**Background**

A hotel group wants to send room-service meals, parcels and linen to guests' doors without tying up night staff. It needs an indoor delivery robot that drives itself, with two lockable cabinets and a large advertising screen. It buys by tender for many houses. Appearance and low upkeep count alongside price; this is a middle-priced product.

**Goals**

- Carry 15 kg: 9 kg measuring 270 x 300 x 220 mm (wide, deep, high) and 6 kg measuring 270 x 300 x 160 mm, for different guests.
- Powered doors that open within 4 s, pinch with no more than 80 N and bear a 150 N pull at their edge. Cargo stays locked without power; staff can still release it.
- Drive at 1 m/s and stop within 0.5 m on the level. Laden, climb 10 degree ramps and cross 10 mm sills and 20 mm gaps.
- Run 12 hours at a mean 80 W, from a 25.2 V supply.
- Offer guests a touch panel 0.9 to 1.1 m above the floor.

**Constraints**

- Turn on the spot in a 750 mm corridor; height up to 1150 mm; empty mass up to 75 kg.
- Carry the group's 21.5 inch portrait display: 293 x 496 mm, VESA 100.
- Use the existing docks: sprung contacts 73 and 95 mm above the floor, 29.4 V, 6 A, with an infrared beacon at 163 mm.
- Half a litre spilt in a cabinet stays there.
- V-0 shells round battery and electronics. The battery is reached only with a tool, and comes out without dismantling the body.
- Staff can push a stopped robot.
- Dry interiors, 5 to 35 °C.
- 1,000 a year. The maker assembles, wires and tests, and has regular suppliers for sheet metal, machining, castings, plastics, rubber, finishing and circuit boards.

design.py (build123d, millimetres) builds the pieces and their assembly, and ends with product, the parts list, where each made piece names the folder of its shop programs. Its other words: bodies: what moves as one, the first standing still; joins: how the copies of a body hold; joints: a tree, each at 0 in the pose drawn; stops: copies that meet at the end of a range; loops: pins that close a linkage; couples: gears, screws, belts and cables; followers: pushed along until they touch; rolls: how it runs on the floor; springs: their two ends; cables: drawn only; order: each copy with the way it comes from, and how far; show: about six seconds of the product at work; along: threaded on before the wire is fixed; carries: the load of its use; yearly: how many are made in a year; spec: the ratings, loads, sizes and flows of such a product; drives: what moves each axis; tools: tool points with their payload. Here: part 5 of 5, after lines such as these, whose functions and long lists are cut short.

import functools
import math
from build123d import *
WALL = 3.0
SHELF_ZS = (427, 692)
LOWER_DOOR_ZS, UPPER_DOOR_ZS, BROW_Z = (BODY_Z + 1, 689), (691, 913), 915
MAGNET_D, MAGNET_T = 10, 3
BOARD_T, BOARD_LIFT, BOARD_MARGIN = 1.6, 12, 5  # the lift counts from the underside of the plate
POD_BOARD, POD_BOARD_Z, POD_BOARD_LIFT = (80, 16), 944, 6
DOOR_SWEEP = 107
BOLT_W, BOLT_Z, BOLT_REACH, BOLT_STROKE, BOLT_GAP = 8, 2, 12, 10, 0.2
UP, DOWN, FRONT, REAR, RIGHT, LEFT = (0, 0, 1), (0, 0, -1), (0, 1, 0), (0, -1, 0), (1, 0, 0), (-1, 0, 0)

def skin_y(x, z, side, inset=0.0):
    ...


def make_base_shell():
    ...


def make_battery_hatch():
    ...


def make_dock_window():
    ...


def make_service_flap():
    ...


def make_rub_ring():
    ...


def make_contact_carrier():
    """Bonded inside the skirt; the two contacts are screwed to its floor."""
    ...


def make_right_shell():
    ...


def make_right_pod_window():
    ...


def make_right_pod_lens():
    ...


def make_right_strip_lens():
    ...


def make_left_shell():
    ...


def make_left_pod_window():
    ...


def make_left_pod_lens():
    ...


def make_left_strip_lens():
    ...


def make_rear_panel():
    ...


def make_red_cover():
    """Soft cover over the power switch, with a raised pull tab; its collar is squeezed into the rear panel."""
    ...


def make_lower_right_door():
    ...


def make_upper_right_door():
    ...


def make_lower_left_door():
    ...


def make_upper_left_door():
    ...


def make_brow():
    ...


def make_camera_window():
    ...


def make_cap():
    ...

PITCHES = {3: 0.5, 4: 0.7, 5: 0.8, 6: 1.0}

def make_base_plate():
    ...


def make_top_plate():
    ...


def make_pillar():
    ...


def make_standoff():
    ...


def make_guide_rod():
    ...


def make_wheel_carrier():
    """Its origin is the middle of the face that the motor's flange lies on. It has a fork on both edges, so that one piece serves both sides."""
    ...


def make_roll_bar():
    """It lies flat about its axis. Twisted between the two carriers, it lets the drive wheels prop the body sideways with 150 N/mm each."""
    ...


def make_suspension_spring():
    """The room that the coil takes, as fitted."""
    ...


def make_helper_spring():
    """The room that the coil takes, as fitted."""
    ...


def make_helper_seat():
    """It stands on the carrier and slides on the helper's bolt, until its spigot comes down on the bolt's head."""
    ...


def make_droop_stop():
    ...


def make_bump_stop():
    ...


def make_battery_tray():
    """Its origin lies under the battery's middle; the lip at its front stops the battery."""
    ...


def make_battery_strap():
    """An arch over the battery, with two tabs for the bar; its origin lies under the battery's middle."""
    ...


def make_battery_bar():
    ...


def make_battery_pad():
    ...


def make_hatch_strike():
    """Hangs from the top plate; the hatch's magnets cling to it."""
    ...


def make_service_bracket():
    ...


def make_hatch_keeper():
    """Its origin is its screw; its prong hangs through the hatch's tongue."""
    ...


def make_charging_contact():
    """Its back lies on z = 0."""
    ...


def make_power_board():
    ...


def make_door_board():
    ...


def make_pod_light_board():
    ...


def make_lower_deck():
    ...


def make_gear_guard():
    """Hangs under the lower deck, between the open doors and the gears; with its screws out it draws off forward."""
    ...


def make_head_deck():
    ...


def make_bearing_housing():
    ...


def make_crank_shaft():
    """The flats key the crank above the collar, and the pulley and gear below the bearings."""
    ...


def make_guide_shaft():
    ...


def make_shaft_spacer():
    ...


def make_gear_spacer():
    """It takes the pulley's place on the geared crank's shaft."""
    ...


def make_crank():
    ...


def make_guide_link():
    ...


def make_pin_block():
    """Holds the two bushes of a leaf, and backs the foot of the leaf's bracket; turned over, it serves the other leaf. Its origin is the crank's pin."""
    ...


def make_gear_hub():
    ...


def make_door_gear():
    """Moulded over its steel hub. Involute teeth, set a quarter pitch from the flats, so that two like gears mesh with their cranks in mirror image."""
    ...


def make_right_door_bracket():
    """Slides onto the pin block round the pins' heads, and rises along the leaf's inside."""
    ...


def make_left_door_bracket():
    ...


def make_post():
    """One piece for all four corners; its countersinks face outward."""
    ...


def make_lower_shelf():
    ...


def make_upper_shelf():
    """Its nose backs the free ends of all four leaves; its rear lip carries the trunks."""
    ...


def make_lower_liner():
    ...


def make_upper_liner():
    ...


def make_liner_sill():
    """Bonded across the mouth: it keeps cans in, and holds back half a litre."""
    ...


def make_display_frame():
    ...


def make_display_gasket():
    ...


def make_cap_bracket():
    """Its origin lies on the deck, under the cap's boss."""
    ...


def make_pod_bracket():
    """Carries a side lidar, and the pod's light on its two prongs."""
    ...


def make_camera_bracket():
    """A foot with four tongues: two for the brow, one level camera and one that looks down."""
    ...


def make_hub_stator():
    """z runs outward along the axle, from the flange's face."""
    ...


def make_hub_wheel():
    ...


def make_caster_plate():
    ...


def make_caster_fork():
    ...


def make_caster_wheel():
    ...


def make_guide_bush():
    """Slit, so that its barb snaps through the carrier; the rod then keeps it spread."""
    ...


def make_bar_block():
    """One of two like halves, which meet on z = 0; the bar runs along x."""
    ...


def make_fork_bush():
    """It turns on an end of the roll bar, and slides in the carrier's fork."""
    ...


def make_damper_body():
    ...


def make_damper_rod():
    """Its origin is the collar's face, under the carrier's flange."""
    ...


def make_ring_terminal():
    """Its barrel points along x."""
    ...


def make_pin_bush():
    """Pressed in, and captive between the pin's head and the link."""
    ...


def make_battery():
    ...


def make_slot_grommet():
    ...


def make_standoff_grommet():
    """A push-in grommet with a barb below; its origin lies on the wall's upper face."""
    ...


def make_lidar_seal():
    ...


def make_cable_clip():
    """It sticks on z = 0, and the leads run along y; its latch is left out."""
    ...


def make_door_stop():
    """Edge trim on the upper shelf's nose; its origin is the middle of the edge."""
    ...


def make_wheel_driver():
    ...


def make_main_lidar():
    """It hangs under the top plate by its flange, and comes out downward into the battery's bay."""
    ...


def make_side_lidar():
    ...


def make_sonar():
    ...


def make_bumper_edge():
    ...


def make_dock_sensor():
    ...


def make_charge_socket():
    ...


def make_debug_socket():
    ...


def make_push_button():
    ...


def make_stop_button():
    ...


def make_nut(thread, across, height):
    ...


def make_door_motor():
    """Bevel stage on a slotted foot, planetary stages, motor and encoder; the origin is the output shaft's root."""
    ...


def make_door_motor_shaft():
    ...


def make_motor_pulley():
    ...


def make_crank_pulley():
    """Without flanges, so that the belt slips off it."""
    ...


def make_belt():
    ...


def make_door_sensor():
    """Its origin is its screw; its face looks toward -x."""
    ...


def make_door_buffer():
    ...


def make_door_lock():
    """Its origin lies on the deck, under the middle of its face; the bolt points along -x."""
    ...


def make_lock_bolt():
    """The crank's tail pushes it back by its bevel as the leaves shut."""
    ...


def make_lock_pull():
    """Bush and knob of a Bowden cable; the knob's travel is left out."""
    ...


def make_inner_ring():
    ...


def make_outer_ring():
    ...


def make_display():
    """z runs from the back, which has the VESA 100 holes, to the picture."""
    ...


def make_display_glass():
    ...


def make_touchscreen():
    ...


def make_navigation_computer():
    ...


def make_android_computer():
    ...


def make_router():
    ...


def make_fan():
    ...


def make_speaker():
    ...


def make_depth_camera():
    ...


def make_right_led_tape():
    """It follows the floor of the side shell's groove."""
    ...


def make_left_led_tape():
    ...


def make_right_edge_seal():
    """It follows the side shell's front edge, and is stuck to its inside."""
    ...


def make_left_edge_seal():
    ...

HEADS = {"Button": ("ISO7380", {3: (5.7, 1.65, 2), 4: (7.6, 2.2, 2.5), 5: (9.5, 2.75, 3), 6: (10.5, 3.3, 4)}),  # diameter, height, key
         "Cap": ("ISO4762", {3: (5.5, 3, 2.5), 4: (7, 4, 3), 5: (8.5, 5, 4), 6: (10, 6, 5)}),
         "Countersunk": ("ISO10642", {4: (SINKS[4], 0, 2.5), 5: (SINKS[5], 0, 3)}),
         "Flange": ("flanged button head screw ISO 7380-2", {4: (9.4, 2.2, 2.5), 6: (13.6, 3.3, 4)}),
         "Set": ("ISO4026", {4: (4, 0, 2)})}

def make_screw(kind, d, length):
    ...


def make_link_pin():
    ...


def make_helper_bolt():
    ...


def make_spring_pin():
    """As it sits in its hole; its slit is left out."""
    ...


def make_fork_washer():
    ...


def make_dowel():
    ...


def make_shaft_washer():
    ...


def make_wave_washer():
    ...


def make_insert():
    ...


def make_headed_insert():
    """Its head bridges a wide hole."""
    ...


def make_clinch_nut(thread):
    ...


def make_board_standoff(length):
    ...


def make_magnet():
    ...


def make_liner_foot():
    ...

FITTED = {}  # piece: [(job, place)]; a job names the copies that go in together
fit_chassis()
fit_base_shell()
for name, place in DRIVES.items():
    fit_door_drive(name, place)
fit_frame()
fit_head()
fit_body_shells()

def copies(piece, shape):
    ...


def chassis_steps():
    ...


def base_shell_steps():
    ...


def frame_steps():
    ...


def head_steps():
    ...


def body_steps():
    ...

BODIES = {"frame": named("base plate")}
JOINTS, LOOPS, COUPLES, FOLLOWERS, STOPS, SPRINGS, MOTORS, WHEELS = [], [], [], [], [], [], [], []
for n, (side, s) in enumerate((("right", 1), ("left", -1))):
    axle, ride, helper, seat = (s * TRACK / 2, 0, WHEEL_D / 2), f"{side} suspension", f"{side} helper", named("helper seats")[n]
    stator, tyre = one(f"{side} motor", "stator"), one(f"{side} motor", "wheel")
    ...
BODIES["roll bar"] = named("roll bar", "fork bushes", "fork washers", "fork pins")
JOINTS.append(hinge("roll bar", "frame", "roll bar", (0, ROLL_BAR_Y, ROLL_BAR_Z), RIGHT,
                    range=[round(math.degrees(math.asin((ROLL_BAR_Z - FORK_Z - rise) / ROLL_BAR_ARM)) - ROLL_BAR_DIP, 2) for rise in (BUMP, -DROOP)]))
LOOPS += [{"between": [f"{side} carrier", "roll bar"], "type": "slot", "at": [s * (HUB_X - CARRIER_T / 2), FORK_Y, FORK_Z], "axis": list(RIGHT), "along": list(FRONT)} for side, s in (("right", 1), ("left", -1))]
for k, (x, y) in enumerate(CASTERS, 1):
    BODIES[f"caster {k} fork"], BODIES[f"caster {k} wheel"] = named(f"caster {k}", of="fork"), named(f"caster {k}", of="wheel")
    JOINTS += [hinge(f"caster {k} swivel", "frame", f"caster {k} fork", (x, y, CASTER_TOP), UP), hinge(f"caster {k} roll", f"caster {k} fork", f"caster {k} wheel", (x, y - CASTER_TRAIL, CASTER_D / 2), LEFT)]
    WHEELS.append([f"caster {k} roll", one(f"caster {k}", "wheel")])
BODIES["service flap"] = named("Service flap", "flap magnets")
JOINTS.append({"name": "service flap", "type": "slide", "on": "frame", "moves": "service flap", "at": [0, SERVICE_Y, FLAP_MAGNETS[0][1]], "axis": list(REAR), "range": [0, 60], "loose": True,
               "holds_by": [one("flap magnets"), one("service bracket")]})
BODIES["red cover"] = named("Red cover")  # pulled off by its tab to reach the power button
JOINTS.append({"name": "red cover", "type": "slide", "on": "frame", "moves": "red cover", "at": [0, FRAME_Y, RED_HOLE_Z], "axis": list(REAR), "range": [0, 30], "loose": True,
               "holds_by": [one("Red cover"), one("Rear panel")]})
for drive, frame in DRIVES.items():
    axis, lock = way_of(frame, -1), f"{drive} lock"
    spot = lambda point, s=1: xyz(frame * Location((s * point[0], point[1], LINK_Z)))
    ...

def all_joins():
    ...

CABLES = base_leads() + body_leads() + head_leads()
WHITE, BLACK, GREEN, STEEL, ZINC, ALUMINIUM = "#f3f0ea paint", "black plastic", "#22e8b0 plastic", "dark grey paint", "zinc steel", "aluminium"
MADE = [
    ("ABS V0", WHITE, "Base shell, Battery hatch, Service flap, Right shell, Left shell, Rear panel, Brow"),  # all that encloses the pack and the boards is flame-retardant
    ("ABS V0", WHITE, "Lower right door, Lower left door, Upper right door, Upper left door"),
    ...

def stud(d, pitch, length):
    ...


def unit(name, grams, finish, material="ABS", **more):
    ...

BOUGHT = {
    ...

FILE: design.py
    "Magnet": {"bought": f"MAGNET {MAGNET_D}x{MAGNET_T}"},
    "Liner foot": {"bought": "FOOT 10x3"},
    **{piece: {"bought": f"{HEADS[piece.split()[0]][0]} {piece.split()[-1]}"} for piece in FITTED if " screw M" in piece and "Flange" not in piece},
    **{f"Flange screw M{d}x{length}": unit(f"{HEADS['Flange'][0]} M{d}x{length}", grams, ZINC, "bolt steel 23MnB4", threads=stud(d, PITCHES[d], length)) for d, length, grams in ((4, 10, 1.6), (4, 25, 3), (6, 12, 4.7), (6, 16, 5.6))},
}

if __name__ == "__main__":
    assembly = Compound(children=[
        *copies("Base plate", make_base_plate()),  # Base plate
        *copies("Caster plate", make_caster_plate()),  # Caster plate
        *copies("Caster fork", make_caster_fork()),  # Caster fork
        *copies("Caster wheel", make_caster_wheel()),  # Caster wheel
        *copies("Pillar", make_pillar()),  # Pillar
        *copies("Guide rod", make_guide_rod()),  # Guide rod
        *copies("Droop stop", make_droop_stop()),  # Droop stop
        *copies("Wheel carrier", make_wheel_carrier()),  # Wheel carrier
        *copies("Guide bush", make_guide_bush()),  # Guide bush
        *copies("Hub motor stator", make_hub_stator()),  # Hub motor stator
        *copies("Hub motor wheel", make_hub_wheel()),  # Hub motor wheel
        *copies("Suspension spring", make_suspension_spring()),  # Suspension spring
        *copies("Helper spring", make_helper_spring()),  # Helper spring
        *copies("Helper seat", make_helper_seat()),  # Helper seat
        *copies("Helper bolt", make_helper_bolt()),  # Helper bolt
        *copies("Damper body", make_damper_body()),  # Damper body
        *copies("Damper rod", make_damper_rod()),  # Damper rod
        *copies("Bump stop", make_bump_stop()),  # Bump stop
        *copies("Roll bar", make_roll_bar()),  # Roll bar
        *copies("Fork bush", make_fork_bush()),  # Fork bush
        *copies("Fork washer", make_fork_washer()),  # Fork washer
        *copies("Spring pin", make_spring_pin()),  # Spring pin
        *copies("Bar block", make_bar_block()),  # Bar block
        *copies("Battery tray", make_battery_tray()),  # Battery tray
        *copies("Battery", make_battery()),  # Battery
        *copies("Battery strap", make_battery_strap()),  # Battery strap
        *copies("Battery pad", make_battery_pad()),  # Battery pad
        *copies("Clinch nut M4", make_clinch_nut(4)),  # Clinch nut M4
        *copies("Clinch nut M5", make_clinch_nut(5)),  # Clinch nut M5
        *copies("Battery bar", make_battery_bar()),  # Battery bar
        *copies("Cable clip", make_cable_clip()),  # Cable clip
        *copies("Wheel driver", make_wheel_driver()),  # Wheel driver
        *copies("Top plate", make_top_plate()),  # Top plate
        *copies("Hatch strike", make_hatch_strike()),  # Hatch strike
        *copies("Slot grommet", make_slot_grommet()),  # Slot grommet
        *copies("Standoff", make_standoff()),  # Standoff
        *copies("Board standoff M3x12", make_board_standoff(BOARD_LIFT)),  # Board standoff M3x12
        *copies("Power board", make_power_board()),  # Power board
        *copies("Door board", make_door_board()),  # Door board
        *copies("Main lidar", make_main_lidar()),  # Main lidar
        *copies("Service bracket", make_service_bracket()),  # Service bracket
        *copies("Hatch keeper", make_hatch_keeper()),  # Hatch keeper
        *copies("Push button", make_push_button()),  # Push button
        *copies("Debug socket", make_debug_socket()),  # Debug socket
        *copies("Panel nut", make_nut(16, 19, 3)),  # Panel nut
        *copies("Base shell", make_base_shell()),  # Base shell
        *copies("Rub ring", make_rub_ring()),  # Rub ring
        *copies("Lidar seal", make_lidar_seal()),  # Lidar seal
        *copies("Standoff grommet", make_standoff_grommet()),  # Standoff grommet
        *copies("Bumper edge", make_bumper_edge()),  # Bumper edge
        *copies("Contact carrier", make_contact_carrier()),  # Contact carrier
        *copies("Battery hatch", make_battery_hatch()),  # Battery hatch
        *copies("Dock window", make_dock_window()),  # Dock window
        *copies("Service flap", make_service_flap()),  # Service flap
        *copies("Charging contact", make_charging_contact()),  # Charging contact
        *copies("Ring terminal", make_ring_terminal()),  # Ring terminal
        *copies("Wave washer M3", make_wave_washer()),  # Wave washer M3
        *copies("Charge socket", make_charge_socket()),  # Charge socket
        *copies("Sonar", make_sonar()),  # Sonar
        *copies("Insert M4", make_insert()),  # Insert M4
        *copies("Headed insert M4", make_headed_insert()),  # Headed insert M4
        *copies("Magnet", make_magnet()),  # Magnet
        *copies("Dock sensor", make_dock_sensor()),  # Dock sensor
        *copies("Bearing housing", make_bearing_housing()),  # Bearing housing
        *copies("Bearing inner ring", make_inner_ring()),  # Bearing inner ring
        *copies("Bearing outer ring", make_outer_ring()),  # Bearing outer ring
        *copies("Shaft spacer", make_shaft_spacer()),  # Shaft spacer
        *copies("Gear spacer", make_gear_spacer()),  # Gear spacer
        *copies("Crank shaft", make_crank_shaft()),  # Crank shaft
        *copies("Crank", make_crank()),  # Crank
        *copies("Shaft washer", make_shaft_washer()),  # Shaft washer
        *copies("Crank pulley", make_crank_pulley()),  # Crank pulley
        *copies("Door gear", make_door_gear()),  # Door gear
        *copies("Gear hub", make_gear_hub()),  # Gear hub
        *copies("Guide link", make_guide_link()),  # Guide link
        *copies("Guide shaft", make_guide_shaft()),  # Guide shaft
        *copies("Pin block", make_pin_block()),  # Pin block
        *copies("Right door bracket", make_right_door_bracket()),  # Right door bracket
        *copies("Pin bush", make_pin_bush()),  # Pin bush
        *copies("Link pin", make_link_pin()),  # Link pin
        *copies("Lower right door", make_lower_right_door()),  # Lower right door
        *copies("Left door bracket", make_left_door_bracket()),  # Left door bracket
        *copies("Lower left door", make_lower_left_door()),  # Lower left door
        *copies("Door motor", make_door_motor()),  # Door motor
        *copies("Door motor shaft", make_door_motor_shaft()),  # Door motor shaft
        *copies("Motor pulley", make_motor_pulley()),  # Motor pulley
        *copies("Door belt", make_belt()),  # Door belt
        *copies("Door sensor", make_door_sensor()),  # Door sensor
        *copies("Door buffer", make_door_buffer()),  # Door buffer
        *copies("Door lock", make_door_lock()),  # Door lock
        *copies("Lock bolt", make_lock_bolt()),  # Lock bolt
        *copies("Lock pull", make_lock_pull()),  # Lock pull
        *copies("Upper left door", make_upper_left_door()),  # Upper left door
        *copies("Upper right door", make_upper_right_door()),  # Upper right door
        *copies("Lower deck", make_lower_deck()),  # Lower deck
        *copies("Gear guard", make_gear_guard()),  # Gear guard
        *copies("Head deck", make_head_deck()),  # Head deck
        *copies("Post", make_post()),  # Post
        *copies("Dowel", make_dowel()),  # Dowel
        *copies("Lower shelf", make_lower_shelf()),  # Lower shelf
        *copies("Liner foot", make_liner_foot()),  # Liner foot
        *copies("Lower liner", make_lower_liner()),  # Lower liner
        *copies("Upper shelf", make_upper_shelf()),  # Upper shelf
        *copies("Upper liner", make_upper_liner()),  # Upper liner
        *copies("Liner sill", make_liner_sill()),  # Liner sill
        *copies("Door stop", make_door_stop()),  # Door stop
        *copies("Navigation computer", make_navigation_computer()),  # Navigation computer
        *copies("Android computer", make_android_computer()),  # Android computer
        *copies("Router", make_router()),  # Router
        *copies("Fan", make_fan()),  # Fan
        *copies("Pod bracket", make_pod_bracket()),  # Pod bracket
        *copies("Side lidar", make_side_lidar()),  # Side lidar
        *copies("Board standoff M3x6", make_board_standoff(POD_BOARD_LIFT)),  # Board standoff M3x6
        *copies("Pod light board", make_pod_light_board()),  # Pod light board
        *copies("Camera bracket", make_camera_bracket()),  # Camera bracket
        *copies("Brow", make_brow()),  # Brow
        *copies("Camera window", make_camera_window()),  # Camera window
        *copies("Cap", make_cap()),  # Cap
        *copies("Depth camera", make_depth_camera()),  # Depth camera
        *copies("Cap bracket", make_cap_bracket()),  # Cap bracket
        *copies("Touchscreen", make_touchscreen()),  # Touchscreen
        *copies("Stop button", make_stop_button()),  # Stop button
        *copies("Speaker", make_speaker()),  # Speaker
        *copies("Display frame", make_display_frame()),  # Display frame
        *copies("Rear panel", make_rear_panel()),  # Rear panel
        *copies("Red cover", make_red_cover()),  # Red cover
        *copies("Display", make_display()),  # Display
        *copies("Display glass", make_display_glass()),  # Display glass
        *copies("Display gasket", make_display_gasket()),  # Display gasket
        *copies("Right shell", make_right_shell()),  # Right shell
        *copies("Right pod window", make_right_pod_window()),  # Right pod window
        *copies("Right pod lens", make_right_pod_lens()),  # Right pod lens
        *copies("Right LED tape", make_right_led_tape()),  # Right LED tape
        *copies("Right strip lens", make_right_strip_lens()),  # Right strip lens
        *copies("Right edge seal", make_right_edge_seal()),  # Right edge seal
        *copies("Left shell", make_left_shell()),  # Left shell
        *copies("Left pod window", make_left_pod_window()),  # Left pod window
        *copies("Left pod lens", make_left_pod_lens()),  # Left pod lens
        *copies("Left LED tape", make_left_led_tape()),  # Left LED tape
        *copies("Left strip lens", make_left_strip_lens()),  # Left strip lens
        *copies("Left edge seal", make_left_edge_seal()),  # Left edge seal
        *copies("Button screw M3x6", make_screw("Button", 3, 6)),  # Button screw M3x6
        *copies("Button screw M3x8", make_screw("Button", 3, 8)),  # Button screw M3x8
        *copies("Button screw M3x12", make_screw("Button", 3, 12)),  # Button screw M3x12
        *copies("Button screw M4x6", make_screw("Button", 4, 6)),  # Button screw M4x6
        *copies("Button screw M4x8", make_screw("Button", 4, 8)),  # Button screw M4x8
        *copies("Button screw M4x10", make_screw("Button", 4, 10)),  # Button screw M4x10
        *copies("Button screw M4x20", make_screw("Button", 4, 20)),  # Button screw M4x20
        *copies("Button screw M5x10", make_screw("Button", 5, 10)),  # Button screw M5x10
        *copies("Button screw M6x12", make_screw("Button", 6, 12)),  # Button screw M6x12
        *copies("Button screw M6x35", make_screw("Button", 6, 35)),  # Button screw M6x35
        *copies("Flange screw M4x10", make_screw("Flange", 4, 10)),  # Flange screw M4x10
        *copies("Flange screw M4x25", make_screw("Flange", 4, 25)),  # Flange screw M4x25
        *copies("Flange screw M6x12", make_screw("Flange", 6, 12)),  # Flange screw M6x12
        *copies("Flange screw M6x16", make_screw("Flange", 6, 16)),  # Flange screw M6x16
        *copies("Cap screw M6x16", make_screw("Cap", 6, 16)),  # Cap screw M6x16
        *copies("Countersunk screw M4x10", make_screw("Countersunk", 4, 10)),  # Countersunk screw M4x10
        *copies("Countersunk screw M5x16", make_screw("Countersunk", 5, 16)),  # Countersunk screw M5x16
        *copies("Countersunk screw M5x25", make_screw("Countersunk", 5, 25)),  # Countersunk screw M5x25
        *copies("Set screw M4x6", make_screw("Set", 4, 6)),  # Set screw M4x6
        *copies("Nut M5", make_nut(5, 8, 4.7)),  # Nut M5
        *copies("Nut M6", make_nut(6, 10, 5.2)),  # Nut M6
    ])

product = {
    "name": "Hotel delivery robot with 21.5 inch display",
    "yearly": 1000,
    "pieces": {**{piece: {"folder": piece.lower().replace(" ", "_"), "material": material, "finish": finish} for material, finish, pieces in MADE for piece in pieces.split(", ")}, **BOUGHT},
    "bodies": BODIES,
    "joins": all_joins(),
    "joints": JOINTS,
    "stops": STOPS,
    "loops": LOOPS,
    "couples": COUPLES,
    "followers": FOLLOWERS,
    "springs": SPRINGS,
    "drives": MOTORS,
    "rolls": {"along": list(FRONT), "wheels": WHEELS},
    "cables": CABLES,
    "order": chassis_steps() + base_shell_steps() + frame_steps() + head_steps() + body_steps(),
    "show": [{"move": {"roll": 600}, "seconds": 1.8}, {"light": True, "seconds": 0.3}, {"move": {"upper lock": BOLT_STROKE, "lower lock": BOLT_STROKE}, "seconds": 0.2},
             {"move": {"upper doors": DOOR_SWEEP}, "seconds": 1.2}, {"move": {"lower doors": DOOR_SWEEP}, "seconds": 1.2}, {"move": {"upper doors": 0, "lower doors": 0}, "seconds": 1.3},
             {"move": {"upper lock": 0, "lower lock": 0}, "seconds": 0.2}, {"move": {"roll": 0}, "seconds": 1.4}],
    "tools": [{"on": "Lower liner-1", "at": [0, 0, SHELF_ZS[0] + 100], "payload_kg": 9}, {"on": "Upper liner-1", "at": [0, 0, SHELF_ZS[1] + 80], "payload_kg": 6}],
    "carries": [{"on": ["Lower liner-1"], "newtons": 90}, {"on": ["Upper liner-1"], "newtons": 60}],
    "spec": {"size": [550, 550, 1000], "grams": 65000, "volts": 25.2, "watts": 80, "run_hours": 12, "mates": [["Display frame-1", "VESA 100"]],
             "loads": [{"on": "Lower right door-1", "newtons": 150, "way": list(FRONT), "at": [60, round(skin_y(60, LOWER_DOOR_ZS[1], 1, WALL)), LOWER_DOOR_ZS[1] - 15]}]},
}
